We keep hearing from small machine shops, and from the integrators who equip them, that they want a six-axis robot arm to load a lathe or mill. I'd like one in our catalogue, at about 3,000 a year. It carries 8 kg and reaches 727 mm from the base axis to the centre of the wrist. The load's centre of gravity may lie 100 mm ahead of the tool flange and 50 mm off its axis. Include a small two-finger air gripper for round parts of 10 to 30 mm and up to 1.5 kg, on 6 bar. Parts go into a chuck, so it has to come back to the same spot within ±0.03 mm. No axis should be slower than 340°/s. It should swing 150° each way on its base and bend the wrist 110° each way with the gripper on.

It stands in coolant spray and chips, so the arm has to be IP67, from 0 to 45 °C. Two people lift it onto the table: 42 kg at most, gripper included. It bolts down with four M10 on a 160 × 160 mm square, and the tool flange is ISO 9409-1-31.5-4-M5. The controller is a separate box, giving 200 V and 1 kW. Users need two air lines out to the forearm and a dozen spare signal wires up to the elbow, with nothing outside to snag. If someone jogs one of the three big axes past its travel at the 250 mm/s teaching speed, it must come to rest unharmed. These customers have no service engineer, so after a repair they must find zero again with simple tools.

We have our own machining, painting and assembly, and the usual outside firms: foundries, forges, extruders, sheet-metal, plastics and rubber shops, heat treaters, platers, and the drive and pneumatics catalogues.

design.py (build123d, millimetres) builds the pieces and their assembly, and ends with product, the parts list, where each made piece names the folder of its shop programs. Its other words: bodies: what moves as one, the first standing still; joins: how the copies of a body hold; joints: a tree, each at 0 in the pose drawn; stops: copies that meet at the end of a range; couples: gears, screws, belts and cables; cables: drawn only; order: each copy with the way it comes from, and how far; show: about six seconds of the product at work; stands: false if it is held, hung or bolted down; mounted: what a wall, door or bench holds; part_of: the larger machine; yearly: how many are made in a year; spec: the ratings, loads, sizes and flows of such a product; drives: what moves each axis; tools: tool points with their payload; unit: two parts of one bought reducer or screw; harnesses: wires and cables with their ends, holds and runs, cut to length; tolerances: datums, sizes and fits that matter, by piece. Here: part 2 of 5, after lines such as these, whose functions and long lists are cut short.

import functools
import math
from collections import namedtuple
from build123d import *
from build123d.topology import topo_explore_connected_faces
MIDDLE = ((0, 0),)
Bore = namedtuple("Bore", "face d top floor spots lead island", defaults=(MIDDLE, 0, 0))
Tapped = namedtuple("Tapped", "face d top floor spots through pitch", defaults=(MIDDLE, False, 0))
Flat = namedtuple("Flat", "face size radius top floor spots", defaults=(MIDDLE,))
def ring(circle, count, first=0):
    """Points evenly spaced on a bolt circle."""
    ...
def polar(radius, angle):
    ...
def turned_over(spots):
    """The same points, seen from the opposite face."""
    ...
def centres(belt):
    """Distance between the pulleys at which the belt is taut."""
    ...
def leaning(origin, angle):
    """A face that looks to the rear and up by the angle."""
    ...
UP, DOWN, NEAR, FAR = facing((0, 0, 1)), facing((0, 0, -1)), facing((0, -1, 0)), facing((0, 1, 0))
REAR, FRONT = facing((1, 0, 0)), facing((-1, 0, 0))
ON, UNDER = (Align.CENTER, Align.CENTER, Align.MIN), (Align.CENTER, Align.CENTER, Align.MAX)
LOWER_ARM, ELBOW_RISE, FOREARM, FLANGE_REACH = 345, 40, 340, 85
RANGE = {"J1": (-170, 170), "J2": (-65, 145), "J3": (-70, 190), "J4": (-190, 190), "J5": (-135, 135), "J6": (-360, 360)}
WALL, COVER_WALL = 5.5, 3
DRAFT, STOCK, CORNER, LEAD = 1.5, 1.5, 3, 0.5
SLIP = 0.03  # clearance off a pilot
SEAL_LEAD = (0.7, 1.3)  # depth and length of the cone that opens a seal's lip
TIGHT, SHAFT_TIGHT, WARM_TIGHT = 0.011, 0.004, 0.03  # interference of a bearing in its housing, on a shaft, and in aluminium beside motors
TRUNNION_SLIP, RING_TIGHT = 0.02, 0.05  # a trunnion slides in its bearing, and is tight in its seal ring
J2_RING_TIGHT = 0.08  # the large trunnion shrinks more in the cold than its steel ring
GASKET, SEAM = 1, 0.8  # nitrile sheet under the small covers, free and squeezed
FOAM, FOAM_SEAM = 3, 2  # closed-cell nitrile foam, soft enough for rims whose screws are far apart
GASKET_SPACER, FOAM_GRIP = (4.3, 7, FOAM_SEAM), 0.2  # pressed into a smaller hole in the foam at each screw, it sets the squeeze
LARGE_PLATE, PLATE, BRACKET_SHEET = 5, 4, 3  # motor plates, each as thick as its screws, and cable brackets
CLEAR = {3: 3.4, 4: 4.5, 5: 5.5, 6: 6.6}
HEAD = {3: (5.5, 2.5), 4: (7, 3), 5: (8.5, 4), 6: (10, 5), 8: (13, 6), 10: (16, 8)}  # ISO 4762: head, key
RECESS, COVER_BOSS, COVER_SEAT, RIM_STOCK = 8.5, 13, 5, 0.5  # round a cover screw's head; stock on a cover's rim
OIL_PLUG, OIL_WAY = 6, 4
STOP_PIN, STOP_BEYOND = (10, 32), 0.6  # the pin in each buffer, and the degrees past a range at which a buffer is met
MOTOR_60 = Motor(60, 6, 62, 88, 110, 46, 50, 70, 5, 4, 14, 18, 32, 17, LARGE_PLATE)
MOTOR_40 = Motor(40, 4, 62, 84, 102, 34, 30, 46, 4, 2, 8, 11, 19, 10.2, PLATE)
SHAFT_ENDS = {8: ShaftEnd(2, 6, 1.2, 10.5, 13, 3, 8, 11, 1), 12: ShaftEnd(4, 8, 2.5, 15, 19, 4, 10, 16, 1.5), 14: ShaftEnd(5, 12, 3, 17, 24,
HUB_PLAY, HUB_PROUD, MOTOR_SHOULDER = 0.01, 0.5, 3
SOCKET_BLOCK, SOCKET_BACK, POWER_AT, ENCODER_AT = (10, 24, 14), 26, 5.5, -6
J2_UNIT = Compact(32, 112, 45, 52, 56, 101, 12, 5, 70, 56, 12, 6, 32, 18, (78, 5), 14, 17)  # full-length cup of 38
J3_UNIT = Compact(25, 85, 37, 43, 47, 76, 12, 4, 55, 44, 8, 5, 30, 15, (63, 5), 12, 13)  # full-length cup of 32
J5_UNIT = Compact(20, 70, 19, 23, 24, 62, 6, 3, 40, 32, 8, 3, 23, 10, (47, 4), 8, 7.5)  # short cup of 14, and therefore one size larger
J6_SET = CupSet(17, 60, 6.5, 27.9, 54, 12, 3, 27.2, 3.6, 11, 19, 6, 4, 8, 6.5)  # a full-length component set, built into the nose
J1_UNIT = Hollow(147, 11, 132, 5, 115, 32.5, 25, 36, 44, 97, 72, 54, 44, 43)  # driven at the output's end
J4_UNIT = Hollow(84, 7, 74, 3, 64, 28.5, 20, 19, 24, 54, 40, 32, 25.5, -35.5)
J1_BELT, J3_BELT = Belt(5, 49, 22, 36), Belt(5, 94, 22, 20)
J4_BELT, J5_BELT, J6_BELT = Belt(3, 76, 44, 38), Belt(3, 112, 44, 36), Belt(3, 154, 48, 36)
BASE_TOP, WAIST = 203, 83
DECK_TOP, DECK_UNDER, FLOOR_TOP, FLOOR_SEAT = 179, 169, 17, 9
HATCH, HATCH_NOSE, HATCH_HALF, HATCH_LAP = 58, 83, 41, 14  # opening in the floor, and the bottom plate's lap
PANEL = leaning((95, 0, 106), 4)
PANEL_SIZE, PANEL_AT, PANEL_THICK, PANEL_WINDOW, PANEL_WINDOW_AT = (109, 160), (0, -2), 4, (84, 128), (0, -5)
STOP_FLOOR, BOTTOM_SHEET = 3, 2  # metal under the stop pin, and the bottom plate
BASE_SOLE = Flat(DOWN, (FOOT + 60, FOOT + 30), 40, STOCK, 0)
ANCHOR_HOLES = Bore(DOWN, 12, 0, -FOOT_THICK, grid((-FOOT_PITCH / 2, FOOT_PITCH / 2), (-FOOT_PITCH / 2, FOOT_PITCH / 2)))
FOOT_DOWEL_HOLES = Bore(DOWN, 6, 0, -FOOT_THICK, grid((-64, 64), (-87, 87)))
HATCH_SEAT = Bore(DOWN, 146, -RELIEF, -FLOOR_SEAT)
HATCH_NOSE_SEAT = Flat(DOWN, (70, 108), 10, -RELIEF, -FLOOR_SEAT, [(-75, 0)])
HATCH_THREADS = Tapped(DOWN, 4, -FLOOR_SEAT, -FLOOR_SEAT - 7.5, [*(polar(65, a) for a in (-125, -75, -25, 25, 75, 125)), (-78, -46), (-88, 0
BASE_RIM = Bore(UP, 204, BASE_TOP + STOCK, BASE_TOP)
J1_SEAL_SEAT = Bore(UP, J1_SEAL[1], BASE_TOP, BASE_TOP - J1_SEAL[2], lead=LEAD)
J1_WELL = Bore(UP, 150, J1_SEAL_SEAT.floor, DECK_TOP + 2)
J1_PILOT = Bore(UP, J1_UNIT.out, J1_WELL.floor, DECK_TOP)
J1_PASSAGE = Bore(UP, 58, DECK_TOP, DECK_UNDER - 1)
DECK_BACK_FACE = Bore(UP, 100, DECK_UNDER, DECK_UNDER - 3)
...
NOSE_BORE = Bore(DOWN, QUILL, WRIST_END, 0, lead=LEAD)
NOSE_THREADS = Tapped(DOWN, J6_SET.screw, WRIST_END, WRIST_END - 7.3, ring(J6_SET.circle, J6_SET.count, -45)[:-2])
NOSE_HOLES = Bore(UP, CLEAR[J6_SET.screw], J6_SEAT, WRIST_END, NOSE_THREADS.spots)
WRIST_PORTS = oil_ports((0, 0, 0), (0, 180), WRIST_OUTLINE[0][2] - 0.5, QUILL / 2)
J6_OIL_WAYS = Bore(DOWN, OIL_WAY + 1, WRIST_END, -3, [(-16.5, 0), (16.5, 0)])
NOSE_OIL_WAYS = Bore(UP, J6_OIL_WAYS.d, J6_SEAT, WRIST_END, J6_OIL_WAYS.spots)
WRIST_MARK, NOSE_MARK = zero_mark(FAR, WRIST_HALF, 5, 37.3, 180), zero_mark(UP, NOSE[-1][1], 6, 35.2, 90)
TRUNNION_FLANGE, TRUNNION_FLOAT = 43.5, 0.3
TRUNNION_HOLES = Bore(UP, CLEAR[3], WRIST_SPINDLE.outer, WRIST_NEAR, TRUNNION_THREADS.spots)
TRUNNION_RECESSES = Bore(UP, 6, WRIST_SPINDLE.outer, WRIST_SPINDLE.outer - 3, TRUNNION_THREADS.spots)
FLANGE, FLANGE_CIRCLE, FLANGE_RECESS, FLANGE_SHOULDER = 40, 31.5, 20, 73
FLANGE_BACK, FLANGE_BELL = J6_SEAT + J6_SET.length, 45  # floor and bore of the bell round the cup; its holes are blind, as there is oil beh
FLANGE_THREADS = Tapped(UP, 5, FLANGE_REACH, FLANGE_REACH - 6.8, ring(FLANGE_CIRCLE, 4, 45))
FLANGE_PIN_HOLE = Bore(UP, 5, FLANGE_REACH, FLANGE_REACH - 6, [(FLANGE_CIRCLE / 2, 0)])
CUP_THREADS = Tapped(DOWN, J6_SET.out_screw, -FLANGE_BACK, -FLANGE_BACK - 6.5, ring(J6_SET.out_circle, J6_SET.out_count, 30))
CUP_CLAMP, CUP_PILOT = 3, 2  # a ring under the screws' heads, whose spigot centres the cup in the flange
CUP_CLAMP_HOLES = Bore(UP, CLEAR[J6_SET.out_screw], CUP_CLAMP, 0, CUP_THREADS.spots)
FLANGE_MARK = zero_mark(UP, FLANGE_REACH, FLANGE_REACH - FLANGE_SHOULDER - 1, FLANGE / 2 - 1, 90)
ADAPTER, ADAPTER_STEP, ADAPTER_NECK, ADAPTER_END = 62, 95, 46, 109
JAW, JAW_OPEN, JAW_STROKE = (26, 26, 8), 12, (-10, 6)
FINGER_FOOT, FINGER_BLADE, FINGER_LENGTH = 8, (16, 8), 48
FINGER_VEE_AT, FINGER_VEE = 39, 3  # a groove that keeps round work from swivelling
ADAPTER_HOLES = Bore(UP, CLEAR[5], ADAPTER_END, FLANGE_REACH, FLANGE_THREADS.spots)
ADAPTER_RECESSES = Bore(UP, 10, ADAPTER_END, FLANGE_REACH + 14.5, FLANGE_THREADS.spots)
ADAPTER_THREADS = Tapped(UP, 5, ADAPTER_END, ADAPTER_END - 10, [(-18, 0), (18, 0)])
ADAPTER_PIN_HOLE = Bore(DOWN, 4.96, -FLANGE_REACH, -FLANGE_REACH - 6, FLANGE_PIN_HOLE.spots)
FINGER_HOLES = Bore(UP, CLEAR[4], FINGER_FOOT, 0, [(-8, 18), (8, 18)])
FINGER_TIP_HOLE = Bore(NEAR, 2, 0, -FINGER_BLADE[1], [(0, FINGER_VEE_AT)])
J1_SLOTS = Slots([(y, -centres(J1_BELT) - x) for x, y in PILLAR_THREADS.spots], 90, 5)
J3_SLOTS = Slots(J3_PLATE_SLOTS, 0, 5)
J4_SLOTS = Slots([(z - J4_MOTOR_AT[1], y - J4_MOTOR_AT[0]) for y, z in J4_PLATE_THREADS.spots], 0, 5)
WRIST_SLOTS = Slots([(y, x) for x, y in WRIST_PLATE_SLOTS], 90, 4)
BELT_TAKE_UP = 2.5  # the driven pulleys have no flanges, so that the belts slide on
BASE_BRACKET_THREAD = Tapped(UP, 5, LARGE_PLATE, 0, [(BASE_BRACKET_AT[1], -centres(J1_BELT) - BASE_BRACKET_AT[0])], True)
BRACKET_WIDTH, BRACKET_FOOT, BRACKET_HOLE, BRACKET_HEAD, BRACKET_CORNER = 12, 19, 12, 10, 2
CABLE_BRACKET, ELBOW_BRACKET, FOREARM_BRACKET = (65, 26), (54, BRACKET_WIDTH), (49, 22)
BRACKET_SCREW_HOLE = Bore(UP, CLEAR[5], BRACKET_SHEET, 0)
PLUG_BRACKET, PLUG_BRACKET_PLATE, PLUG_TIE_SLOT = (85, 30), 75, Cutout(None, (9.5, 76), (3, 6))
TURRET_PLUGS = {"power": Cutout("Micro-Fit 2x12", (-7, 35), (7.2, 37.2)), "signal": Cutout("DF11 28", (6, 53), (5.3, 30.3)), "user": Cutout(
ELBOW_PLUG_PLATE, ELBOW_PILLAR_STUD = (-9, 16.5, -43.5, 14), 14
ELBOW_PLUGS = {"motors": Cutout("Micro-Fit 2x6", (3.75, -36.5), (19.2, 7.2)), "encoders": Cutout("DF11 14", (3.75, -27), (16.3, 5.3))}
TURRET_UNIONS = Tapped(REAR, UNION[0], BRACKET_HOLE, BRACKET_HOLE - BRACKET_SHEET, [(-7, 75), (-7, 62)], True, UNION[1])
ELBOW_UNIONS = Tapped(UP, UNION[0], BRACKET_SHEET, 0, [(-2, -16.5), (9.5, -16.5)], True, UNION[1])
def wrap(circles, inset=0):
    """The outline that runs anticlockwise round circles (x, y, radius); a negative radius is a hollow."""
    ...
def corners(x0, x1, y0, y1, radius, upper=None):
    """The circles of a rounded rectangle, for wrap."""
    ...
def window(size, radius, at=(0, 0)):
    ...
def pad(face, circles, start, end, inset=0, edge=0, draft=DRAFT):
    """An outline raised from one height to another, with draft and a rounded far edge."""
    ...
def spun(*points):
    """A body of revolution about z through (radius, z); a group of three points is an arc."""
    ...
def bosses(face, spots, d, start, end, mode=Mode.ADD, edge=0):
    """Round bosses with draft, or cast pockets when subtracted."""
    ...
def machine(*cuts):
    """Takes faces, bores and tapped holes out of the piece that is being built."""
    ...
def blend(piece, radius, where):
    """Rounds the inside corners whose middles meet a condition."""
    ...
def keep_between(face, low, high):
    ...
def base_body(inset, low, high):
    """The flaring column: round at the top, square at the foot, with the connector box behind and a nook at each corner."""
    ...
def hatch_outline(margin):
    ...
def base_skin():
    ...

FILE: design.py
@functools.cache
def base_core():
    with BuildPart() as core:
        add(base_body(WALL, FLOOR_TOP - 0.5, DECK_UNDER - 1))
        bosses(DOWN, HATCH_THREADS.spots, COVER_BOSS, 1 - FLOOR_TOP, -FLOOR_TOP - 4, Mode.SUBTRACT, 2)
        extrude(Pos(Z=-12) * hatch_outline(0), FLOOR_TOP + 14)
        bosses(UP, MIDDLE, J1_PASSAGE.d - 3, DECK_UNDER - 4, DECK_TOP + 20)
        add(pad(PANEL, window(PANEL_WINDOW, 6, PANEL_WINDOW_AT), -30, STOCK, draft=0))
        add(pad(PANEL, corners(*EARTH_TAB, 5), FRAME_EARTH_FACE.floor + STOCK, FRAME_EARTH_THREAD.floor - 4, draft=0), mode=Mode.SUBTRACT)
    return core.part


def make_base():
    with BuildPart() as base:
        add(base_skin())
        add(base_core(), mode=Mode.SUBTRACT)
        machine(BASE_SOLE, ANCHOR_HOLES, FOOT_DOWEL_HOLES, HATCH_SEAT, HATCH_NOSE_SEAT, HATCH_THREADS)
        machine(BASE_RIM, J1_SEAL_SEAT, J1_WELL, J1_PILOT, J1_PASSAGE, DECK_BACK_FACE, DECK_HOLES, PILLAR_THREADS, STOP_HOLE, BASE_MARK)
        machine(PANEL_SEAT, PANEL_THREADS, FRAME_EARTH_FACE, FRAME_EARTH_THREAD)
    return base.part


# ================================================================ turret
def turret_body(inset, low):
    """The ring and its dome, flattened on both sides above a sloping ledge."""
    crown = DOME - (DOME - WAIST) / math.cos(math.radians(DOME_TURN))
    crown_at = RING_TOP + (DOME - WAIST) * math.tan(math.radians(DOME_TURN))
    flank = tuple((WAIST - DOME + x, RING_TOP + z) for x, z in (polar(DOME - inset, a) for a in (0, DOME_TURN / 2, DOME_TURN)))
    top = tuple((round(x, 9), crown_at + z) for x, z in (polar(crown - inset, a) for a in (DOME_TURN, 70, 90)))
    with BuildPart() as body:
        add(Rot(Z=180) * spun((0, low), (WAIST - inset, low), flank, top))
        with BuildSketch(Plane.YZ) as side:
            Polygon((HALF - 1 - inset, LEDGE - inset + 2), (100, RING_TOP - inset - 9), (100, 420), (HALF - 1 - inset, 420), align=None)
            fillet(side.vertices().sort_by_distance((HALF, LEDGE, 0))[0], 4 + inset)
            mirror(about=Plane.YZ)
        extrude(amount=100, both=True, mode=Mode.SUBTRACT)
    return body.part


@functools.cache
def turret_skin():
    edge, face = HEAD_RADIUS - 2, HALF + STOCK
    with BuildPart() as skin:
        add(turret_body(0, TURRET_FOOT - STOCK))
        split(bisect_by=TURRET_LID.offset(STOCK), keep=Keep.BOTTOM)
        add(J2_NEAR * Rot(Z=-60) * spun((0, -face), (edge - 3, -face), ((edge, 4 - face), (HEAD_RADIUS, 0), (edge, face - 4)), (edge - 3, face), (0, face)))
        blend(skin, 5, lambda x, y, z: z > LEDGE + 2 and abs(y) < HALF - 1.01)
        bosses(J2_NEAR, MIDDLE, J2_BEARING[0] + 4, HALF, TRUNNION_END + STOCK)
        bosses(J2_FAR, MIDDLE, J2_UNIT.od - 2 * STOCK, face + 1, J2_SEAT + STOCK, Mode.SUBTRACT, 2)
        for side in (-1, 1):
            add(pad(NEAR, corners(-LUG_REACH, -75, TURRET_FOOT - 1, LUG_TOP, 3, 12), 0, side * LUG_HALF, edge=2))  # stop lug
            add(pad(NEAR, window(SIDE_PAD, 10, (0, SIDE_PAD_HEIGHT)), side * 77, side * SIDE_PAD_FACE, edge=1))
        for side, end, angle in zip((-1, 1), RANGE["J2"], J2_STOP_ANGLES):  # pads that the J2 buffers meet
            outline = corners(HEAD_RADIUS - 8, J2_STOP_RADIUS + 6, *sorted(side * (J2_BUFFER[0] / 2 + back) for back in (0, 22)), 3)
            add(J2_NEAR * Rot(Z=90 + end + side * STOP_BEYOND - angle) * pad(UP, outline, -25, 0.5 - HALF, -0.6, edge=1))
    return skin.part


@functools.cache
def turret_core():
    wall_face = J2_MOTOR_SEAT - STOCK
    with BuildPart() as core:
        add(turret_body(WALL + 0.5, -J1_THREADS.floor))
        keep_between(NEAR, -71, 71)
        split(bisect_by=TURRET_LID.offset(-8), keep=Keep.BOTTOM)
        bosses(TURRET_LID, TURRET_LID_THREADS.spots, 12, 0, -13, Mode.SUBTRACT)
        add(J2_FAR * spun((0, WALL + 1 - HALF), (HEAD_RADIUS - 7, WALL + 1 - HALF), (HEAD_RADIUS - 7, wall_face + 5), (0, wall_face + 5)))
        add(J2_FAR * spun((0, wall_face), (HEAD_RADIUS - 6, wall_face), (HEAD_RADIUS - 6, HALF), (0, HALF)), mode=Mode.SUBTRACT)
        bosses(DOWN, MIDDLE, J1_UNIT.body - 2 * STOCK, -TURRET_FOOT - 14, 25 - TURRET_FOOT)
        bosses(J2_NEAR, MIDDLE, J2_TRUNNION_BORE.d - 2, HALF - 12, TRUNNION_END + 22)
        bosses(J2_FAR, MIDDLE, MOTOR_60.pilot - 2 * STOCK, wall_face - 2, J2_SEAT + 20)
        add(pad(TURRET_LID, window(TURRET_WINDOW, 14), -16, 20, draft=0))
    return core.part


def make_turret():
    with BuildPart() as turret:
        add(turret_skin())
        add(turret_core(), mode=Mode.SUBTRACT)
        machine(TURRET_SOLE, J1_BORE, J1_THREADS, *SIDE_PAD_THREADS, TURRET_LID_SEAT, TURRET_LID_THREADS)
        machine(TURRET_FAR_FACE, J2_POCKET, J2_MOTOR_PILOT, J2_THREADS, J2_MOTOR_THREADS)
        machine(J2_TRUNNION_TIP, J2_TRUNNION, J2_TRUNNION_BORE, J2_MOTOR_FACE)
        machine(TURRET_J1_MARK, TURRET_J2_MARK, *J2_PORTS[0], *J2_PORTS[1])
    return turret.part


# ================================================================ lower arm
def cheek(high, low, step):
    """The bowed pan that both sides of the fork share. Hubs (spots, diameter) rise to the seam, or to a step below it."""
    top, high = CHEEK_OUT + STOCK, [(ARM_SCREWS, 12), *high]
    with BuildPart() as pan:
        add(pad(UP, ARM_OUTLINE, top, CHEEK_IN, edge=4))
        for floor, ledge, standing in ((step, 0, high), (CHEEK_FLOOR, 0.5, high + low)):
            with BuildSketch(Plane.XY.offset(top)) as hollow:
                add(wrap(ARM_OUTLINE, WALL - 0.5 + ledge + CORNER))
                for spots, d in standing:
                    with Locations(*spots):
                        Circle(d / 2 + ledge + CORNER, mode=Mode.SUBTRACT)
                offset(amount=CORNER)
            extrude(-hollow.sketch.faces().sort_by(SortBy.AREA)[-1], top - floor, taper=DRAFT, mode=Mode.SUBTRACT)
    return pan.part


def box_outline():
    (x, y, radius), *others = corners(*BOX, 16)
    return [(x, y + BOX_EASE, radius), *others]


def j3_stop_pocket(side):
    """The room that the buffer sweeps at one end of its way; the pocket's round end is the face that it meets."""
    end = J3_STOP_ENDS[side] - side * math.degrees(J3_STOP_PLAY / J3_STOP_RADIUS)
    flare = J3_BUFFER[1] * math.tan(math.radians(DRAFT))
    with BuildPart() as pocket:
        with BuildSketch(Plane.XY.offset(HALF)):
            with BuildLine(mode=Mode.PRIVATE):
                path = CenterArc((LOWER_ARM, 0), J3_STOP_RADIUS, min(end, end - side * J3_STOP_SWEEP), J3_STOP_SWEEP)
            SlotArc(path, J3_BUFFER[0] + 2 * (J3_STOP_PLAY + flare))
        extrude(amount=J3_BUFFER[1] + J3_STOP_PLAY, taper=DRAFT)
        fillet(pocket.edges().group_by(Axis.Z)[-1], J3_STOP_PLAY)
    return pocket.part


@functools.cache
def lower_arm_casting():
    with BuildPart() as room:
        add(pad(UP, box_outline(), CHEEK_FLOOR + 0.5, BOX_FLANGE - BOX_END, WALL, edge=3, draft=1))
        add([Pos(spot) * spun((0, -50), (9.6, -50), (7.6, 66), (0, 66)) for spot in ARM_SCREWS[2:4]], mode=Mode.SUBTRACT)
    with BuildPart() as arm:
        add(cheek([ARM_HUBS[0], (J2_STOP_SPOTS, 2 * STOP_PIN[0])], [ARM_HUBS[1], J3_STOP_BACKING], J3_HUB + STOCK))
        add([j3_stop_pocket(side) for side in J3_STOP_ENDS], mode=Mode.SUBTRACT)
        add(pad(UP, box_outline(), CHEEK_FLOOR - 1, -BOX_END - STOCK, draft=1))
        bosses(UP, J3_PLATE_THREADS.spots, 14, CHEEK_FLOOR - 1, J3_PLATE + STOCK)
        add(room, mode=Mode.SUBTRACT)
        add([pad(UP, window(BOX_WINDOW, 10, spot), -40, -BOX_END - 5) for spot in (BOX_WINDOW_AT, BOX_RELIEF_AT)], mode=Mode.SUBTRACT)
        for recess in (J2_RECESS, J2_PILOT, J3_RECESS, J3_PILOT):
            bosses(DOWN, recess.spots, recess.d - 2 * STOCK, 1 - CHEEK_IN, recess.floor + STOCK, Mode.SUBTRACT, 2)
        bosses(UP, MIDDLE, J2_HUB_HOLE, CHEEK_IN, CHEEK_OUT + 3, Mode.SUBTRACT)
        bosses(UP, J3_HUB_FACE.spots, J3_UNIT.bore - 2, CHEEK_IN, CHEEK_OUT, Mode.SUBTRACT)
    return arm.part


def make_lower_arm():
    with BuildPart() as arm:
        add(lower_arm_casting())
        machine(ARM_SEAM, ARM_COVER_THREADS, J2_HUB_HOLES, J3_HUB_FACE, J3_HUB_HOLES, J3_PLATE_SEATS, J3_PLATE_THREADS)
        machine(J2_RECESS, J2_COLLAR_RECESS, J2_PILOT, J3_RECESS, J3_PILOT, J3_STUB_BORE, BOX_FACE, BOX_THREADS, J2_STOP_HOLES, *ARM_MARKS)
    return arm.part


@functools.cache
def arm_support_casting():
    with BuildPart() as support:
        add(mirror(cheek([], ARM_HUBS, TRUNNION_END + 4), Plane.XY, mode=Mode.PRIVATE))
        add(pad(UP, box_outline(), -CHEEK_IN - 2, STOCK - BOX_END, 2))
        bosses(DOWN, turned_over([*BOX_SCREWS, *TIE_MOUNTS]), 16, CHEEK_FLOOR - 1, SUPPORT_SEATS.top)
        bosses(DOWN, LOOP_MOUNT_THREAD.spots, 14, CHEEK_FLOOR - 1, LOOP_MOUNT_TOP)
        for seat, passage in ((J2_BEARING_SEAT, J2_BEARING[0] - 2), (J3_BEARING_SEAT, DRUM + 5)):
            bosses(UP, seat.spots, seat.d - 2 * STOCK, 1 - CHEEK_IN, seat.floor + STOCK, Mode.SUBTRACT, 2)
            bosses(UP, seat.spots, passage, -CHEEK_IN, -TRUNNION_END - 5, Mode.SUBTRACT)
        add(pad(UP, window(BOX_WINDOW, 10, BOX_WINDOW_AT), -50, -CHEEK_FLOOR - 1), mode=Mode.SUBTRACT)
    return support.part


def make_arm_support():
    with BuildPart() as support:
        add(arm_support_casting())
        machine(SUPPORT_SEAM, SUPPORT_COVER_THREADS, SUPPORT_SEATS, TIE_MOUNT_THREADS, LOOP_MOUNT_THREAD)
        machine(SUPPORT_FACE, SUPPORT_HOLES, J2_BEARING_SEAT, J2_BEARING_RELIEF, J3_BEARING_SEAT, J3_BEARING_RELIEF)
    return support.part


# ================================================================ elbow
def saddle_body(inset, edge):
    """The block across the barrel on which the two posts stand."""
    with BuildPart() as saddle:
        for z, lean, half in ((ELBOW_RISE + 8, 0, ELBOW_SIDE), (SADDLE[3] - inset, 3, SADDLE[2])):
            with BuildSketch(Plane.XY.offset(z)), Locations(((SADDLE[0] + SADDLE[1]) / 2, 0)):
                Rectangle(SADDLE[1] - SADDLE[0] - lean - 2 * inset, 2 * (half - inset))
        loft(ruled=True)
        fillet([e for e in saddle.edges() if e.center().Z > ELBOW_RISE + 10], edge)
    return saddle.part

@functools.cache
def elbow_skin():
    with BuildPart() as skin:
        shoulder = ((NECK, NECK_ROOT), (BARREL - 2.8, NECK_ROOT - 4.5), (BARREL, NECK_ROOT - 12))
        add(J4_FRONT * Rot(Z=90) * spun((0, NECK_END + STOCK), (NECK, NECK_END + STOCK), shoulder, (BARREL, -95), (0, -95)))
        add([pad(NEAR, ELBOW_OUTLINE, 0, side * ELBOW_SIDE, edge=6) for side in (-1, 1)])
        add(saddle_body(0, 5))
        bosses(UP, POST_THREADS.spots, POST, 66, POST_TOP)
        bosses(UP, [USER_OUTLET], 21, 90, USER_SEAT + STOCK)
        for face in (NEAR, FAR):
            bosses(face, MIDDLE, 100, 44, HALF + STOCK)
        bosses(NEAR, MIDDLE, J3_BEARING[0] + 4, HALF, TRUNNION_END + STOCK)
        bosses(FAR, MIDDLE, J3_UNIT.od - 2 * STOCK, HALF + 2, J3_SEAT + STOCK, Mode.SUBTRACT, 2)
        split(bisect_by=ELBOW_LID.offset(STOCK), keep=Keep.BOTTOM)
        blend(skin, 3, lambda x, y, z: -58 < x < -50 and z < 25 and abs(y) < 54)
        blend(skin, 2, lambda x, y, z: z > 56)
        add([pad(NEAR, SADDLE_FLAP, side * 45, side * SADDLE_SIDE, edge=3) for side in (-1, 1)])
        add(pad(FAR, corners(*J3_STOP_EAR, CORNER), WALL, HALF + STOCK, draft=1))
    return skin.part


@functools.cache
def elbow_core():
    with BuildPart() as core:
        add(J4_FRONT * Rot(Z=90) * spun((0, 53), (BARREL - WALL - 8, 53), (BARREL - WALL, 45), (BARREL - WALL, -100), (0, -100)))
        add([pad(NEAR, ELBOW_OUTLINE, 0, side * (ELBOW_SIDE - WALL), WALL, edge=2.5) for side in (-1, 1)])
        add(saddle_body(WALL, CORNER))  # the saddle's shoulders are hollow
        bosses(FAR, MIDDLE, J3_UNIT.od + 16, HALF, J3_THREADS.floor, Mode.SUBTRACT)
        bosses(ELBOW_LID, ELBOW_LID_SCREWS, 15, 30, -14, Mode.SUBTRACT)
        for y, z in J4_PLATE_THREADS.spots:
            add(pad(REAR, corners(-60, y, z - 3, z + 3, 2), -60, J4_PLATE_SEAT - 6, draft=0), mode=Mode.SUBTRACT)
        bosses(REAR, J4_PLATE_THREADS.spots, 14, -60, J4_PLATE_SEAT + STOCK, Mode.SUBTRACT)
        bosses(J4_FRONT, MIDDLE, J4_UNIT.body - 2 * STOCK, 50, NECK_END + 22)
        bosses(NEAR, MIDDLE, J3_TRUNNION_BORE.d - 2, HALF - 10, TRUNNION_END + 20)
        split(bisect_by=ELBOW_LID.offset(18), keep=Keep.BOTTOM)
    return core.part


def make_elbow_housing():
    with BuildPart() as elbow:
        add(elbow_skin())
        add(elbow_core(), mode=Mode.SUBTRACT)
        machine(ELBOW_FAR_FACE, J3_POCKET, J3_SUMP, J3_THREADS, J3_TRUNNION_TIP, J3_TRUNNION, J3_TRUNNION_BORE, J3_TRUNNION_MOUTH)
        machine(NECK_FACE, J4_WELL, J4_BORE, J4_THREADS, ELBOW_SEAM, ELBOW_LID_THREADS, J4_PLATE_SEATS, J4_PLATE_THREADS)
        machine(POST_FACES, POST_THREADS, USER_FACE, USER_THREAD, J3_STOP_SEAT, J3_STOP_HOLE)
        machine(ELBOW_J3_MARK, ELBOW_J4_MARK, *J3_PORTS[0], *J3_PORTS[1])
    return elbow.part


# ================================================================ forearm
def forearm_body(inset, half):
    """Crowned above and below, and blended into the round root."""
    with BuildPart() as body:
        fall = CROWN * (half / (FOREARM_SIDE + STOCK)) ** 2
        loft([NEAR.offset(y) * wrap(FOREARM_OUTLINE, inset + drop) for y, drop in ((-half, fall), (0, 0), (half, fall))])
        blend = tuple((r - inset, x) for x, r in ROOT_BLEND)
        add(REAR * Rot(Z=-90) * spun((0, -50), (72, -50), (72 - inset, 120), blend, (ROOT - inset, ROOT_END + STOCK), (0, ROOT_END + STOCK)), mode=Mode.INTERSECT)
    return body.part


@functools.cache
def forearm_skin():
    with BuildPart() as skin:
        add(forearm_body(0, ROOT + 1))
        for face in (NEAR, FAR):
            with Locations(face.offset(FOREARM_SIDE + STOCK) * Pos(100, 0)):
                Box(302, 140, 10, align=ON, mode=Mode.SUBTRACT)
            add(pad(face, corners(*FORK_POCKET, 8), FOREARM_SIDE + STOCK + 1, FORK_HALF + FORK_WEB, edge=2, draft=5), mode=Mode.SUBTRACT)
    return skin.part


@functools.cache
def forearm_core():
    reach = FOREARM_SIDE + 16
    with BuildPart() as core:
        add(forearm_body(WALL - 0.5, FOREARM_SIDE - 7))
        keep_between(REAR, FORK_DEPTH + ROOT_WALL, J4_FACE - ROOT_WALL - 1)
        for face in (NEAR, FAR):
            bosses(face, SIDE_COVER_SCREWS[2:], 13, FOREARM_SIDE, FOREARM_SIDE - 13, Mode.SUBTRACT)
        add(pad(UP, corners(-62, FORK_DEPTH - 1, -FORK_HALF - 0.5, FORK_HALF - 1, 10), -66, 66, draft=0))
        bosses(NEAR, MIDDLE, FORK_BOSS, FORK_HALF + 1, FORK_NEAR - 1, Mode.SUBTRACT)
        add(NEAR * spun((FORK_GROOVE - 3.5, 30), (FORK_GROOVE + 3.5, 30), ((FORK_GROOVE + 3, FORK_HALF - 2), (FORK_GROOVE, FORK_HALF + 0.7), (FORK_GROOVE - 3, FORK_HALF - 2))))
        add(REAR * spun((0, FORK_DEPTH - 5), (ACCESS / 2, FORK_DEPTH - 5), (ACCESS / 2, FORK_DEPTH + 8), (0, FORK_DEPTH + 8)))
        bosses(REAR, MIDDLE, J4_TUBE_HEAD - 2, J4_FACE - 12, J4_FACE + 6)
        bosses(REAR, MIDDLE, J4_UNIT.body, ROOT_END + 25, J4_RECESS.floor + 1)
        for side, own, other in ((1, J6_BELT, J5_BELT), (-1, J5_BELT, J6_BELT)):
            x = centres(own)
            motors = [window((45, 43), 4, (centres(belt), 0)) for belt in (own, other)]
            for opening in (*motors, corners(x - 15.5, x + 15.5, -32, 0, 3), corners(200, 228, -11, 20, 4)):
                add(pad(NEAR, opening, side * 30, side * reach, draft=0))
        bosses(NEAR, MIDDLE, J5_SEAL_SEAT.d - 2.5, 30, reach)
        bosses(FAR, MIDDLE, J5_UNIT.bore - 2.5, 30, reach)
    return core.part


def make_forearm():
    with BuildPart() as forearm:
        add(forearm_skin())
        add(forearm_core(), mode=Mode.SUBTRACT)
        machine(*FOREARM_FACES, *FOREARM_GROOVES, *SIDE_COVER_THREADS, *WRIST_PLATE_THREADS, FOREARM_BRACKET_THREAD)
        machine(J5_STUB_SEAT, J5_STUB_HOLES, J5_BEARING_SEAT, J5_SEAL_SEAT, J5_STUB_BORE, FORK_GAP, ACCESS_SEAT, AIR_FACES, AIR_THREADS)
        machine(ROOT_FACE, ROOT_WELL, J4_SEAL_SEAT, J4_RECESS, J4_PILOT, J4_TUBE_SEAT, J4_TUBE_BORE, ROOT_BACK_FACE, ROOT_HOLES)
        machine(FOREARM_J4_MARK, FOREARM_J5_MARK)
    return forearm.part


# ================================================================ wrist
@functools.cache
def wrist_casting():
    with BuildPart() as wrist:
        add([pad(NEAR, WRIST_OUTLINE, 0, side, edge=4) for side in (WRIST_NEAR + STOCK, -WRIST_HALF - STOCK)])
        add([pad(NEAR, corners(*WRIST_RIB, 2.5), 0, side * 20, edge=1.5) for side in (-1, 1)])
        bosses(FAR, MIDDLE, J5_UNIT.od - 2, WRIST_HALF + 2, J5_SEAT + STOCK, Mode.SUBTRACT, 2)
        add(NEAR * spun((0, -20), (QUILL / 2 - 2, -20), (QUILL / 2 - 2.5, 0), (QUILL / 2 - 1.5, 40), (0, 40)), mode=Mode.SUBTRACT)
        with BuildSketch(NEAR.offset(WRIST_NEAR + 2)):  # lightening pocket
            with BuildLine(mode=Mode.PRIVATE):
                path = CenterArc((0, 0), 27.5, -25, 230)
            SlotArc(path, 12)
        extrude(amount=OIL_PLUG - WRIST_NEAR, taper=2, mode=Mode.SUBTRACT)
        fillet(wrist.edges(Select.LAST).group_by(Axis.Y)[-1], 2)
    return wrist.part


def make_wrist_housing():
    with BuildPart() as wrist:
        add(wrist_casting())
        machine(*WRIST_FACES, J5_POCKET, J5_THREADS, WRIST_CROSS_BORE, TRUNNION_THREADS, WRIST_END_FACE, NOSE_BORE, NOSE_THREADS)
        machine(WRIST_MARK, J6_OIL_WAYS, *WRIST_PORTS[0], *WRIST_PORTS[1])
    return wrist.part


# ================================================================ die-cast covers; each stands on its rim at z = 0
def notches(screws, rim, d):
    """The outlines of slots that run from each screw to the nearest place on a cover's rim."""
    edge = wrap(rim).outer_wire()
    ends = [edge.closest_points(Vertex(*spot, 0))[0] for spot in screws]
    return [((*spot, d / 2), (end.X, end.Y, d / 2)) for spot, end in zip(screws, ends)]


def cover_casting(outside, inside, screws, rim=None):
    """A shell with a boss and a sunk seat for each screw; if the rim's outline is given, the seats are open toward it."""
    boss, seat = COVER_BOSS + 1.5, RECESS + 1.9
    with BuildPart() as room:
        add(inside)
        if rim:
            add([pad(UP, outline, 45, -5) for outline in notches(screws, rim, boss)], mode=Mode.SUBTRACT)
        else:
            bosses(UP, screws, boss, 45, -5, Mode.SUBTRACT)
    with BuildPart() as shell:
        add(outside)
        add(room.solids().sort_by(SortBy.VOLUME)[-1], mode=Mode.SUBTRACT)
        if rim:
            add([pad(UP, outline, 45, COVER_SEAT, edge=0.6) for outline in notches(screws, rim, seat)], mode=Mode.SUBTRACT)
        else:
            bosses(UP, screws, seat, 45, COVER_SEAT, Mode.SUBTRACT, 0.6)
    return shell.part


def cover_holes(screws):
    return Bore(DOWN, CLEAR[4], 0, -COVER_SEAT, turned_over(screws))


def faced_cover(casting, screws, *cuts):
    with BuildPart() as cover:
        add(casting)
        split(bisect_by=Plane.XY)
        machine(cover_holes(screws), *cuts)
    return cover.part


def arm_cover_room():
    return pad(UP, ARM_OUTLINE, -RIM_STOCK - 1, ARM_COVER - COVER_WALL, COVER_WALL, edge=21 - COVER_WALL, draft=7)


@functools.cache
def far_cover_casting():
    return cover_casting(pad(UP, ARM_OUTLINE, -RIM_STOCK, ARM_COVER, edge=21, draft=7), arm_cover_room(), ARM_SCREWS, ARM_OUTLINE)


def near_cover_casting():
    return mirror(far_cover_casting(), Plane.XZ, mode=Mode.PRIVATE)


def make_far_arm_cover():
    return faced_cover(far_cover_casting(), ARM_SCREWS)


def make_near_arm_cover():
    return faced_cover(near_cover_casting(), turned_over(ARM_SCREWS))


def side_cover_body(inset):
    with BuildPart() as body:
        add(pad(UP, SIDE_COVER_OUTLINE, -RIM_STOCK - inset / 3, SIDE_COVER - inset, inset, edge=14 - inset, draft=5))
        split(bisect_by=leaning((SIDE_COVER_CREASE, 0, SIDE_COVER - inset), 90 - SIDE_COVER_SLOPE), keep=Keep.BOTTOM)
        for x, top in SIDE_COVER_PADS:
            oval = window(PAD_SIZE[::-1], 8.5, (x, 0))
            if inset:
                add(pad(UP, oval, top, top - PAD_THICK, 2, draft=5), mode=Mode.SUBTRACT)
            else:
                add(pad(UP, oval, top - 8, top, -0.5, edge=1, draft=5))
    return body.part


@functools.cache
def side_cover_casting():
    return cover_casting(side_cover_body(0), side_cover_body(COVER_WALL), SIDE_COVER_SCREWS, SIDE_COVER_OUTLINE)


def make_forearm_cover():
    return faced_cover(side_cover_casting(), SIDE_COVER_SCREWS, *PAD_THREADS)


def elbow_lid_outline(row):
    _, half, bottom, low_corner, top, top_corner, _ = row
    return corners(-half, half, bottom, top, low_corner, top_corner)


def elbow_lid_body(wall):
    with BuildPart() as body:
        loft([UP.offset(row[0] - RIM_STOCK - wall * row[-1]) * wrap(elbow_lid_outline(row), wall * math.sqrt(1.1 - row[-1] ** 2)) for row in ELBOW_LID_ROWS])
    return body.part


@functools.cache
def elbow_cover_casting():
    dome = elbow_lid_body(0)
    with BuildPart() as ribbed:
        add([pad(UP, window(ELBOW_LID_RIB[:2], 1.5, (0, y)), 22, 46) for y in ELBOW_LID_RIBS])
        add(Pos(Z=ELBOW_LID_RIB[2]) * dome, mode=Mode.INTERSECT)
        add(dome)
    return cover_casting(ribbed.part, elbow_lid_body(COVER_WALL), ELBOW_LID_SCREWS)


def make_elbow_cover():
    return faced_cover(elbow_cover_casting(), ELBOW_LID_SCREWS)


def turret_cover_room():
    return pad(UP, TURRET_LID_OUTLINE, -RIM_STOCK - 1, TURRET_LID_HIGH - COVER_WALL, COVER_WALL, edge=14 - COVER_WALL, draft=25)


def turret_cover_casting():
    return cover_casting(pad(UP, TURRET_LID_OUTLINE, -RIM_STOCK, TURRET_LID_HIGH, edge=14, draft=25), turret_cover_room(), TURRET_LID_THREADS.spots)


def make_turret_cover():
    return faced_cover(turret_cover_casting(), TURRET_LID_THREADS.spots)


# ================================================================ gaskets and sheet pieces
def gasket(outline, opening, screws, thick=GASKET, hole=CLEAR[4], lobe=COVER_BOSS):
    with BuildPart() as sheet:
        with BuildSketch() as free:
            add(opening)
            with Locations(*screws):
                Circle(lobe / 2, mode=Mode.SUBTRACT)
        extrude(outline, thick)
        extrude(free.sketch, thick, mode=Mode.SUBTRACT)
        machine(Bore(UP, hole, thick, 0, screws))
    return sheet.part


def foam_gasket(outline, opening, screws):
    return gasket(outline, opening, screws, FOAM, GASKET_SPACER[1] - FOAM_GRIP, 2 * GASKET_SPACER[1])


def make_arm_gasket():
    return foam_gasket(wrap(ARM_OUTLINE, 0.3), wrap(ARM_OUTLINE, WALL), ARM_SCREWS)


def make_forearm_gasket():
    return gasket(wrap(SIDE_COVER_OUTLINE, 0.3), wrap(SIDE_COVER_OUTLINE, 4.5), SIDE_COVER_SCREWS)


def make_elbow_gasket():
    rim = elbow_lid_outline(ELBOW_LID_ROWS[0])
    return gasket(wrap(rim, 0.6), wrap(rim, WALL), ELBOW_LID_SCREWS)


def make_turret_gasket():
    return gasket(wrap(TURRET_LID_OUTLINE, 0.3), wrap(TURRET_LID_OUTLINE, WALL), TURRET_LID_THREADS.spots)


def make_connector_gasket():
    return foam_gasket(wrap(window(PANEL_SIZE, 7, PANEL_AT)), wrap(window(PANEL_WINDOW, 6, PANEL_WINDOW_AT)), PANEL_THREADS.spots)


def make_bottom_gasket():
    return foam_gasket(hatch_outline(HATCH_LAP), hatch_outline(0), HATCH_THREADS.spots)


def make_bottom_plate():
    with BuildPart() as plate:
        extrude(hatch_outline(HATCH_LAP), BOTTOM_SHEET)
        machine(Bore(UP, CLEAR[4], BOTTOM_SHEET, 0, HATCH_THREADS.spots))
    return plate.part


def connector_blank():
    with BuildSketch() as blank:
        with Locations(PANEL_AT):
            RectangleRounded(*PANEL_SIZE, 7)
        with Locations(MAIN_AT):
            RectangleRounded(*MAIN_CUTOUT, 2, mode=Mode.SUBTRACT)
        with Locations(*PANEL_THREADS.spots):
            Circle(CLEAR[4] / 2, mode=Mode.SUBTRACT)
    return blank.sketch


def make_connector_plate():
    with BuildPart() as plate:
        extrude(connector_blank(), PANEL_THICK)
        machine(MAIN_THREADS, AIR_INLET_THREADS, USER_INLET_THREAD, EARTH_THREAD, VENT_THREAD, STANDOFF_HOLES)
    return plate.part


def motor_threads(motor):
    return Tapped(UP, motor.screw, motor.plate, 0, ring(motor.circle, motor.holes, 45), True)


def plate_blank(outline, motor, slots):
    """A motor plate as the laser cuts it: the motor's pilot hole, and slots to tighten the belt."""
    with BuildSketch() as blank:
        add(outline)
        Circle(motor.pilot / 2 + 0.15, mode=Mode.SUBTRACT)
        with Locations(*slots.spots):
            SlotCenterToCenter(BELT_TAKE_UP, CLEAR[slots.screw], slots.angle, mode=Mode.SUBTRACT)
    return blank.sketch


def j1_plate_blank():
    with BuildSketch() as outline:
        RectangleRounded(MOTOR_60.frame + 2, MOTOR_60.frame + 2, 6)
        with Locations((0, -centres(J1_BELT))):
            Circle(53)
            Circle(19, mode=Mode.SUBTRACT)
            Rectangle(60, 18, -15, (Align.MIN, Align.CENTER), Mode.SUBTRACT)  # lets the plate off the harness, to renew the belt
    return plate_blank(outline.sketch, MOTOR_60, J1_SLOTS)


def j3_plate_blank():
    return plate_blank(wrap(window((154, 62), 8)), MOTOR_60, J3_SLOTS)


def j4_plate_blank():
    return plate_blank(wrap(corners(-22, 26, -37, 22, 5)), MOTOR_40, J4_SLOTS)


def wrist_plate_blank():
    """Waisted to clear the screw bosses of the forearm's cover."""
    with BuildSketch() as outline:
        RectangleRounded(69, 57, 4)
        with Locations([(y, 0) for _, y in SIDE_COVER_SCREWS[2:4]]):
            RectangleRounded(COVER_BOSS + 5, COVER_BOSS + 13, 6, mode=Mode.SUBTRACT)
    return plate_blank(outline.sketch, MOTOR_40, WRIST_SLOTS)


def motor_plate(blank, motor, *threads):
    with BuildPart() as plate:
        extrude(blank, motor.plate)
        machine(motor_threads(motor), *threads)
    return plate.part


def make_j1_motor_plate():
    return motor_plate(j1_plate_blank(), MOTOR_60, BASE_BRACKET_THREAD)


def make_j3_motor_plate():
    return motor_plate(j3_plate_blank(), MOTOR_60)


def make_j4_motor_plate():
    return motor_plate(j4_plate_blank(), MOTOR_40)


def make_wrist_motor_plate():
    return motor_plate(wrist_plate_blank(), MOTOR_40)


def cable_bracket(height, head, head_high=BRACKET_HEAD):
    """An angle with one screw hole; the harness is tied to the head of its leg."""
    t, back = BRACKET_SHEET, BRACKET_HOLE
    with BuildPart() as bracket:
        with BuildSketch(Plane.XZ) as side:
            Polygon((back - BRACKET_FOOT, 0), (back, 0), (back, height), (back - t, height), (back - t, t), (back - BRACKET_FOOT, t), align=None)
            fillet(side.vertices().sort_by_distance((back, 0, 0))[0], 2 * t)
            fillet(side.vertices().sort_by_distance((back - t, t, 0))[0], t)
        extrude(amount=BRACKET_WIDTH / 2, both=True)
        with Locations((back - t / 2, 0, height)):
            Box(t, head, head_high, align=UNDER)
        fillet([edge for edge in bracket.edges() if abs(edge.length - t) < 1e-6], BRACKET_CORNER)
        machine(BRACKET_SCREW_HOLE)
    return bracket.part


def cutouts(*openings):
    with BuildSketch() as windows:
        for opening in openings:
            with Locations(opening.at):
                RectangleRounded(*opening.size, 0.4)
    return windows.sketch


def turret_plug_windows():
    return cutouts(*TURRET_PLUGS.values(), PLUG_TIE_SLOT)


def make_turret_plug_bracket():
    with BuildPart() as bracket:
        add(cable_bracket(*PLUG_BRACKET, PLUG_BRACKET_PLATE))
        extrude(REAR * turret_plug_windows(), BRACKET_HOLE, mode=Mode.SUBTRACT)
        machine(TURRET_UNIONS)
    return bracket.part


def elbow_plug_plate():
    """The widened foot of the elbow's bracket, relieved on both sides of the bend."""
    with BuildSketch() as plate:
        add(wrap(corners(*ELBOW_PLUG_PLATE, BRACKET_CORNER)))
        with Locations((BRACKET_HOLE - 2 * BRACKET_SHEET - 1, 0)):
            RectangleRounded(BRACKET_FOOT, BRACKET_WIDTH + 2 * BRACKET_SHEET, 1, align=(Align.MIN, Align.CENTER), mode=Mode.SUBTRACT)
        add(cutouts(*ELBOW_PLUGS.values()), mode=Mode.SUBTRACT)
    return plate.sketch


def make_cable_bracket():
    return cable_bracket(*CABLE_BRACKET)


def make_elbow_cable_bracket():
    with BuildPart() as bracket:
        add(cable_bracket(*ELBOW_BRACKET))
        extrude(elbow_plug_plate(), BRACKET_SHEET)
        machine(BRACKET_SCREW_HOLE, ELBOW_UNIONS)
    return bracket.part


def make_forearm_cable_bracket():
    return cable_bracket(*FOREARM_BRACKET)


def make_battery_board():
    with BuildPart() as board:
        with BuildSketch():
            RectangleRounded(*BOARD, BOARD_CORNER)
            with Locations(*BOARD_SPOTS):
                Circle(1.6, mode=Mode.SUBTRACT)
            with Locations(CELL_AT), Locations(*CELL_HOLES):
                Circle(1.3, mode=Mode.SUBTRACT)
        extrude(amount=BOARD_THICK)
    return board.part


# ================================================================ turned pieces; profiles are (radius, z) with z rising
def turned(outside, inside=(), *cuts):
    with BuildPart() as piece:
        add(spun(*outside, *(inside[::-1] or ((0, outside[-1][1]), (0, outside[0][1])))))
        machine(*cuts)
    return piece.part


def bearing_seat(spindle):
    return spindle.bearings[INNER][1] - TIGHT


def bearing_shoulders(spindle):
    return spindle.inner + spindle.bearings[INNER][2], spindle.outer - spindle.bearings[OUTER][2]


def bearing_bore(spindle):
    """Two bearing seats with a shoulder between them."""
    r, low, high, (first, second) = bearing_seat(spindle) / 2, spindle.inner, spindle.outer, bearing_shoulders(spindle)
    return [(r + 0.3, low), (r, low + 0.3), (r, first), (r - 1, first), (r - 1, second), (r, second), (r, high - 0.3), (r + 0.3, high)]


def quill(d, low, high):
    r = (d - SLIP) / 2
    return [(r - LEAD, low), (r, low + LEAD), (r, high)]


def stub_profile(stub):
    top, boss = stub.seat + stub.thick, stub.spindle.bearings[OUTER][1] / 2 + 3.5
    return [*quill(stub.unit.bore, stub.spindle.inner, stub.seat), (stub.flange / 2, stub.seat), (stub.flange / 2, top), (boss, top), (boss, stub.spindle.outer)]


def stub_holes(stub):
    return Bore(UP, CLEAR[stub.unit.out_screw], stub.seat + stub.thick, stub.seat, ring(stub.unit.out_circle, stub.unit.out_count))

def make_j3_bearing_stub():
    return turned(stub_profile(J3_STUB), bearing_bore(J3_SPINDLE), stub_holes(J3_STUB))


def make_j5_bearing_stub():
    return turned(stub_profile(J5_STUB), bearing_bore(WRIST_SPINDLE), stub_holes(J5_STUB))


def trunnion_profile():
    """The journal carries the bearing and is the track of the seal."""
    seat, end = (J5_BEARING[0] - TRUNNION_SLIP) / 2, FOREARM_SIDE + TRUNNION_FLOAT
    return [*quill(QUILL, WRIST_SPINDLE.inner, WRIST_NEAR), (seat - SEAL_LEAD[0], WRIST_NEAR), (seat, WRIST_NEAR + SEAL_LEAD[1]), (seat, end),
            (TRUNNION_FLANGE / 2, end), (TRUNNION_FLANGE / 2, WRIST_SPINDLE.outer)]


def make_wrist_trunnion():
    return turned(trunnion_profile(), bearing_bore(WRIST_SPINDLE), TRUNNION_HOLES, TRUNNION_RECESSES)


def seal_ring_profiles(trunnion, bearing, tight=RING_TIGHT):
    r, bore = bearing[0] / 2 + SEAL_RING_WALL, (trunnion.island - tight) / 2
    width = trunnion.top - trunnion.floor - bearing[2] - SEAL_RING_GAP
    return [(r, 0), (r, width - SEAL_LEAD[1]), (r - SEAL_LEAD[0], width)], [(bore + 0.3, 0), (bore, 0.3), (bore, width)]


def make_j2_seal_ring():
    return turned(*seal_ring_profiles(J2_TRUNNION, J2_BEARING, J2_RING_TIGHT))


def make_j3_seal_ring():
    return turned(*seal_ring_profiles(J3_TRUNNION, J3_BEARING))


def drum_profiles():
    seat, r, bore = (J3_TRUNNION_BORE.d + RING_TIGHT) / 2, DRUM / 2, DRUM_BORE / 2
    return ([(seat - LEAD, DRUM_START), (seat, DRUM_START + 1.5), (seat, TRUNNION_END), (r, TRUNNION_END), (r, DRUM_END - 1), (r - 1, DRUM_END)],
            [(bore + 1, DRUM_START), (bore, DRUM_START + 2), (bore, DRUM_END)])


def make_j3_cable_drum():
    return turned(*drum_profiles(), DRUM_GAP, DRUM_TIE_HOLE)


def nose_profiles():
    """Seats of the shaft's bearings, of the circular spline and of the flange's bearing, and the thread of the ring."""
    pocket, seat, thread = J6_SET.od / 2, J6_BEARING[1] / 2, RING_THREAD / 2
    inside = [(pocket, J6_SEAT), (pocket, J6_BEARING_AT - LEAD), (pocket + LEAD, J6_BEARING_AT), (seat, J6_BEARING_AT), (seat, J6_BEARING_END - LEAD),
              (thread, J6_BEARING_END + LEAD), (thread, NOSE[-1][1])]
    return [*quill(QUILL, J6_SPINDLE.inner, WRIST_END), *NOSE], [*bearing_bore(J6_SPINDLE), *inside]


def make_wrist_nose():
    return turned(*nose_profiles(), NOSE_HOLES, NOSE_OIL_WAYS, NOSE_MARK)


def nose_ring_profiles():
    r, tip, seat, floor = RING_THREAD / 2, J6_BEARING[1] / 2 - LEAD, J6_SEAL[1] / 2, NOSE_END - J6_SEAL[2]
    return ([(tip, J6_BEARING_END), (r, RING_THREAD_FROM), (r, NOSE[-1][1]), (r - 0.7, NOSE_END)],
            [(seat, J6_BEARING_END), (seat - 2, J6_BEARING_END + 2), (seat - 2, floor), (seat, floor), (seat, NOSE_END - 0.3), (seat + 0.3, NOSE_END)])


def make_nose_ring():
    return turned(*nose_ring_profiles(), *RING_NOTCHES)


def flange_nut_profiles():
    r, thick, bore = FLANGE_NUT[0] / 2, FLANGE_NUT[1], J6_BEARING[0] / 2
    return [(r - 0.3, 0), (r, 0.3), (r, thick)], [(bore, 0), (bore, thick)]


def make_flange_nut():
    return turned(*flange_nut_profiles(), *NUT_NOTCHES)


def cup_clamp_profile():
    r = J6_SET.boss / 2
    return [*quill(J6_SET.bore, -J6_SET.boss_thick - CUP_PILOT, 0), (r - 0.3, 0), (r, 0.3), (r, CUP_CLAMP)]


def make_cup_clamp():
    return turned(cup_clamp_profile(), (), CUP_CLAMP_HOLES)


def shaft_profile(spindle):
    r, collar, thick = spindle.d / 2, spindle.collar[0] / 2, spindle.collar[1]
    return [(r - LEAD, spindle.start), (r, spindle.start + LEAD), (r, spindle.inner - thick), (collar, spindle.inner - thick), (collar, spindle.inner),
            (r + SHAFT_TIGHT / 2, spindle.inner), (r + SHAFT_TIGHT / 2, spindle.outer), (r, spindle.outer), (r, spindle.end - LEAD), (r - LEAD, spindle.end)]


def hub_spans(spindle):
    """Shoulder and shaft end of the inner and of the outer hub; the outer one bears on its bearing's inner ring."""
    return (spindle.inner - spindle.collar[1], spindle.start), (spindle.outer, spindle.end)


def keyway(d, shoulder, end):
    size = SHAFT_ENDS[d]
    return Flat(REAR, (size.key, size.key_length), size.key / 2, d / 2, d / 2 - size.sunk, [(0, (shoulder + end) / 2)])


def end_thread(d, shoulder, end):
    face, top = (UP, end) if end > shoulder else (DOWN, -end)
    return Tapped(face, SHAFT_ENDS[d].screw, top, top - SHAFT_ENDS[d].screw_length)


def input_shaft(spindle):
    return turned(shaft_profile(spindle), (), *(cut(spindle.d, *span) for span in hub_spans(spindle) for cut in (keyway, end_thread)))


def make_j3_input_shaft():
    return input_shaft(J3_SPINDLE)


def make_wrist_shaft():
    return input_shaft(WRIST_SPINDLE)


def make_j6_input_shaft():
    return input_shaft(J6_SPINDLE)


def flange_profiles():
    """A bell round the gear's cup: thread of the nut, seat of the bearing, track of the seal, and the tool's spigot."""
    r, recess, pilot, bell = FLANGE / 2, FLANGE_RECESS / 2, J6_SET.bore / 2, FLANGE_BELL / 2
    seat, track, rim, floor = J6_BEARING[0] / 2, J6_SEAL[0] / 2, J6_BEARING_AT - FLANGE_NUT[1], FLANGE_BACK + CUP_PILOT + LEAD
    outside = [(seat - LEAD, rim), (seat, rim + LEAD), (seat, J6_BEARING_END), (track, J6_BEARING_END), (track, FLANGE_SHOULDER - SEAL_LEAD[1]),
               (track - SEAL_LEAD[0], FLANGE_SHOULDER), (r, FLANGE_SHOULDER), (r, FLANGE_REACH - LEAD), (r - LEAD, FLANGE_REACH)]
    behind = [(bell + LEAD, rim), (bell, rim + LEAD), (bell, FLANGE_BACK), (pilot, FLANGE_BACK), (pilot, floor), (0, floor)]
    return outside, [*behind, (0, FLANGE_REACH - 5), (recess, FLANGE_REACH - 5), (recess, FLANGE_REACH)]


def make_tool_flange():
    return turned(*flange_profiles(), FLANGE_THREADS, FLANGE_PIN_HOLE, CUP_THREADS, FLANGE_MARK)


def adapter_profiles():
    r, seat, rim = ADAPTER / 2, (FLANGE + 3 * SLIP) / 2, FLANGE_REACH - 2
    outside = [(r - 2, rim), (r, rim + 2), (r, ADAPTER_STEP), (ADAPTER_NECK / 2, ADAPTER_STEP), (ADAPTER_NECK / 2, ADAPTER_END)]
    return outside, [(seat + LEAD, rim), (seat, rim + LEAD), (seat, FLANGE_REACH), (8, FLANGE_REACH), (8, ADAPTER_END)]


def make_gripper_adapter():
    return turned(*adapter_profiles(), ADAPTER_HOLES, ADAPTER_RECESSES, ADAPTER_THREADS, ADAPTER_PIN_HOLE)


def j1_tube_profiles():
    r, bore, length = J1_TUBE[0] / 2, J1_TUBE[1] / 2, J1_TUBE[2]
    flange, thick, taper = J1_TUBE_FLANGE[0] / 2, J1_TUBE_FLANGE[1], J1_TUBE[3]
    return ([(r - taper, -length), (r, 0), (flange, 0), (flange, thick)],
            [(bore - taper + 1, -length), (bore - taper, 3 - length), (bore, thick)])


def make_j1_guide_tube():
    """The wall keeps its thickness round the bend into the flange, and the wires leave over the outer radius."""
    with BuildPart() as tube:
        add(turned(*j1_tube_profiles()))
        for z, radius in ((0, J1_TUBE_ROOT), (J1_TUBE_FLANGE[1], J1_TUBE_ROOT + (J1_TUBE[0] - J1_TUBE[1]) / 2)):
            fillet(tube.edges().filter_by(GeomType.CIRCLE).filter_by_position(Axis.Z, z - 0.1, z + 0.1).sort_by(SortBy.RADIUS)[0], radius)
        machine(J1_TUBE_HOLES)
    return tube.part


def j4_tube_profiles():
    r, bore, length = J4_TUBE[0] / 2, J4_TUBE[1] / 2, J4_TUBE[2]
    flange, thick, taper = J4_TUBE_FLANGE[0] / 2, J4_TUBE_FLANGE[1], J4_TUBE[3]
    return ([(flange, -thick), (flange, -0.2), (r, -0.2), (r - taper, length)],
            [(bore + 1, -thick), (bore, 0), (bore - taper, length)])


def make_j4_guide_tube():
    with BuildPart() as tube:
        add(turned(*j4_tube_profiles()))
        split(bisect_by=REAR.offset(J4_TUBE_FLAT), keep=Keep.BOTTOM)
    return tube.part


def make_finger():
    with BuildPart() as finger:
        Box(*JAW[:2], FINGER_FOOT, align=(Align.CENTER, Align.MIN, Align.MIN))
        Box(*FINGER_BLADE, FINGER_LENGTH, align=(Align.CENTER, Align.MIN, Align.MIN))
        with BuildSketch(REAR), Locations((0, FINGER_VEE_AT)):
            RegularPolygon(FINGER_VEE, 4)
        extrude(amount=FINGER_BLADE[0], both=True, mode=Mode.SUBTRACT)
        machine(FINGER_HOLES, FINGER_TIP_HOLE)
    return finger.part


# ================================================================ bought: motors
def motor_section(motor):
    """The square frame, relieved at the corners for the screws."""
    with BuildSketch() as section:
        RectangleRounded(motor.frame, motor.frame, motor.screw + 1)
        with PolarLocations(motor.circle / 2 + 2, 4, 45):
            Circle(motor.screw + 2.5, mode=Mode.SUBTRACT)
    return section.sketch


@functools.cache
def make_motor_stator(motor):
    """Frame and stator; the flange's face is z = 0, and both sockets look to the back."""
    with BuildPart() as stator:
        with BuildSketch():
            RectangleRounded(motor.frame, motor.frame, motor.screw)
        extrude(amount=-motor.flange)
        extrude(motor_section(motor), -motor.stator)
        Cylinder((motor.pilot - SLIP) / 2, 2.5, align=ON)
        with Locations((motor.frame / 2 + SOCKET_BLOCK[0] / 2, 0, -SOCKET_BACK)):
            with Locations((-1, 0)):
                Box(SOCKET_BLOCK[0] + 2, *SOCKET_BLOCK[1:], align=ON)
        machine(Bore(UP, CLEAR[motor.screw], 0, -motor.flange, motor_threads(motor).spots), Bore(UP, motor.shaft + 0.1, 3, -motor.stator),
                Bore(UP, SHAFT_ENDS[motor.shaft].shoulder + 0.1, 3, -0.3), Bore(UP, motor.rotor + 1, -11, 3 - motor.stator))
        for y, size, depth in ((POWER_AT, (7.1, 10.1), 6), (ENCODER_AT, (4.4, 10.2), 3)):
            machine(Flat(DOWN, size, 0.2, SOCKET_BACK, SOCKET_BACK - depth, [(motor.frame / 2 + SOCKET_BLOCK[0] / 2, -y)]))
    return stator.part


@functools.cache
def make_motor_brake(motor, round_case=False):
    """At J2 the case is round, as the harness winds onto it"""
    with BuildPart() as brake:
        if round_case:
            with Locations((0, 0, -motor.brake)):
                Cylinder(motor.frame / 2 - 1, motor.brake - motor.stator, align=ON)
            fillet(brake.edges().sort_by(Axis.Z)[0], 4)
        else:
            extrude(Pos(Z=-motor.brake) * motor_section(motor), motor.brake - motor.stator)
        machine(Bore(UP, motor.shaft + 0.1, 0, -motor.brake), Bore(UP, motor.rotor + 12, -motor.stator - 3, -motor.stator - 7))
    return brake.part


@functools.cache
def make_motor_encoder(motor):
    with BuildPart() as encoder:
        with Locations((0, 0, -motor.brake)):
            Cylinder(motor.cap / 2, motor.length - motor.brake, align=UNDER)
        fillet(encoder.edges().sort_by(Axis.Z)[0], 4)
        machine(Bore(UP, motor.cap - 8, -motor.brake, -motor.brake - 10))
    return encoder.part


@functools.cache
def make_motor_rotor(motor):
    """Shaft with its magnets, brake disc and code disc."""
    with BuildPart() as rotor:
        r = motor.shaft / 2
        add(spun((0, -motor.brake - 7), (r, -motor.brake - 7), (r, motor.reach - LEAD), (r - LEAD, motor.reach), (0, motor.reach)))
        for d, top, length in ((motor.rotor, -12, motor.stator - 16), (motor.rotor + 10, -motor.stator - 3.3, 3.4), (motor.cap - 12, -motor.brake - 6, 1)):
            with Locations((0, 0, top)):
                Cylinder(d / 2, length, align=UNDER)
        Cylinder(SHAFT_ENDS[motor.shaft].shoulder / 2, MOTOR_SHOULDER, align=ON)
        machine(*(cut(motor.shaft, MOTOR_SHOULDER, motor.reach) for cut in (keyway, end_thread)))
    return rotor.part


# ================================================================ bought: strain wave units
def output_threads(unit):
    return Tapped(UP, unit.out_screw, unit.length, unit.length - 2 * unit.out_screw - 1, ring(unit.out_circle, unit.out_count))


def output_seal(unit):
    return unit.out, *unit.seal


def make_circular_spline(unit):
    """The rigid ring with the output bearing's outer race and a collar for the output's seal; it seats on z = 0."""
    r, teeth, race = (unit.od - SLIP) / 2, unit.size * 1.27 + 0.3, unit.length - unit.disc + 0.3
    collar = (unit.circle - HEAD[unit.screw][0] - 0.5) / 2
    outside = [(r - LEAD, 0), (r, LEAD), (r, unit.ring), (collar, unit.ring), (collar, unit.collar)]
    inside = [(teeth, 0), (teeth, race), (unit.out / 2 + 0.1, race), (unit.out / 2 + 0.1, unit.collar)]
    seal_seat = Bore(UP, unit.seal[0], unit.collar, unit.collar - unit.seal[1], lead=0.3)
    return turned(outside, inside, seal_seat, Bore(UP, CLEAR[unit.screw], unit.ring, 0, ring(unit.circle, unit.count)))


def make_flexspline(unit):
    """The thin cup with the output flange."""
    r, cup, disc = (unit.out - SLIP) / 2, unit.size * 1.27, unit.length - unit.disc
    outside = [(cup, 0.5), (cup, disc), (r, disc), (r, unit.length - LEAD), (r - LEAD, unit.length)]
    pilot = Bore(UP, unit.bore or FLANGE_RECESS, unit.length, disc - 1 if unit.bore else unit.length - 3)
    return turned(outside, [(cup - 0.7, 0.5), (cup - 0.7, disc - 1), (0, disc - 1), (0, unit.length)], pilot, output_threads(unit))


def make_bare_circular_spline(unit):
    r, teeth = (unit.od - SLIP) / 2, unit.size * 1.27 + 0.3
    outside = [(r - LEAD, 0), (r, LEAD), (r, unit.ring)]
    return turned(outside, [(teeth, 0), (teeth, unit.ring)], Bore(UP, CLEAR[unit.screw], unit.ring, 0, ring(unit.circle, unit.count, 180 / unit.count)))


def make_bare_flexspline(unit):
    """The thin cup, whose boss stands proud of its diaphragm on both sides."""
    cup, boss, bore, floor = unit.size * 1.27, unit.boss / 2, unit.bore / 2, unit.length - 1
    outside = [(cup, 0.5), (cup, floor - 2), (cup - 2, floor), (boss, floor), (boss, unit.length)]
    inside = [(cup - 0.7, 0.5), (cup - 0.7, floor - 2.3), (cup - 2.3, floor - 0.7), (boss, floor - 0.7), (boss, unit.length - unit.boss_thick),
              (bore, unit.length - unit.boss_thick), (bore, unit.length)]
    return turned(outside, inside, Bore(UP, CLEAR[unit.out_screw], unit.length, unit.length - unit.boss_thick, CUP_THREADS.spots))
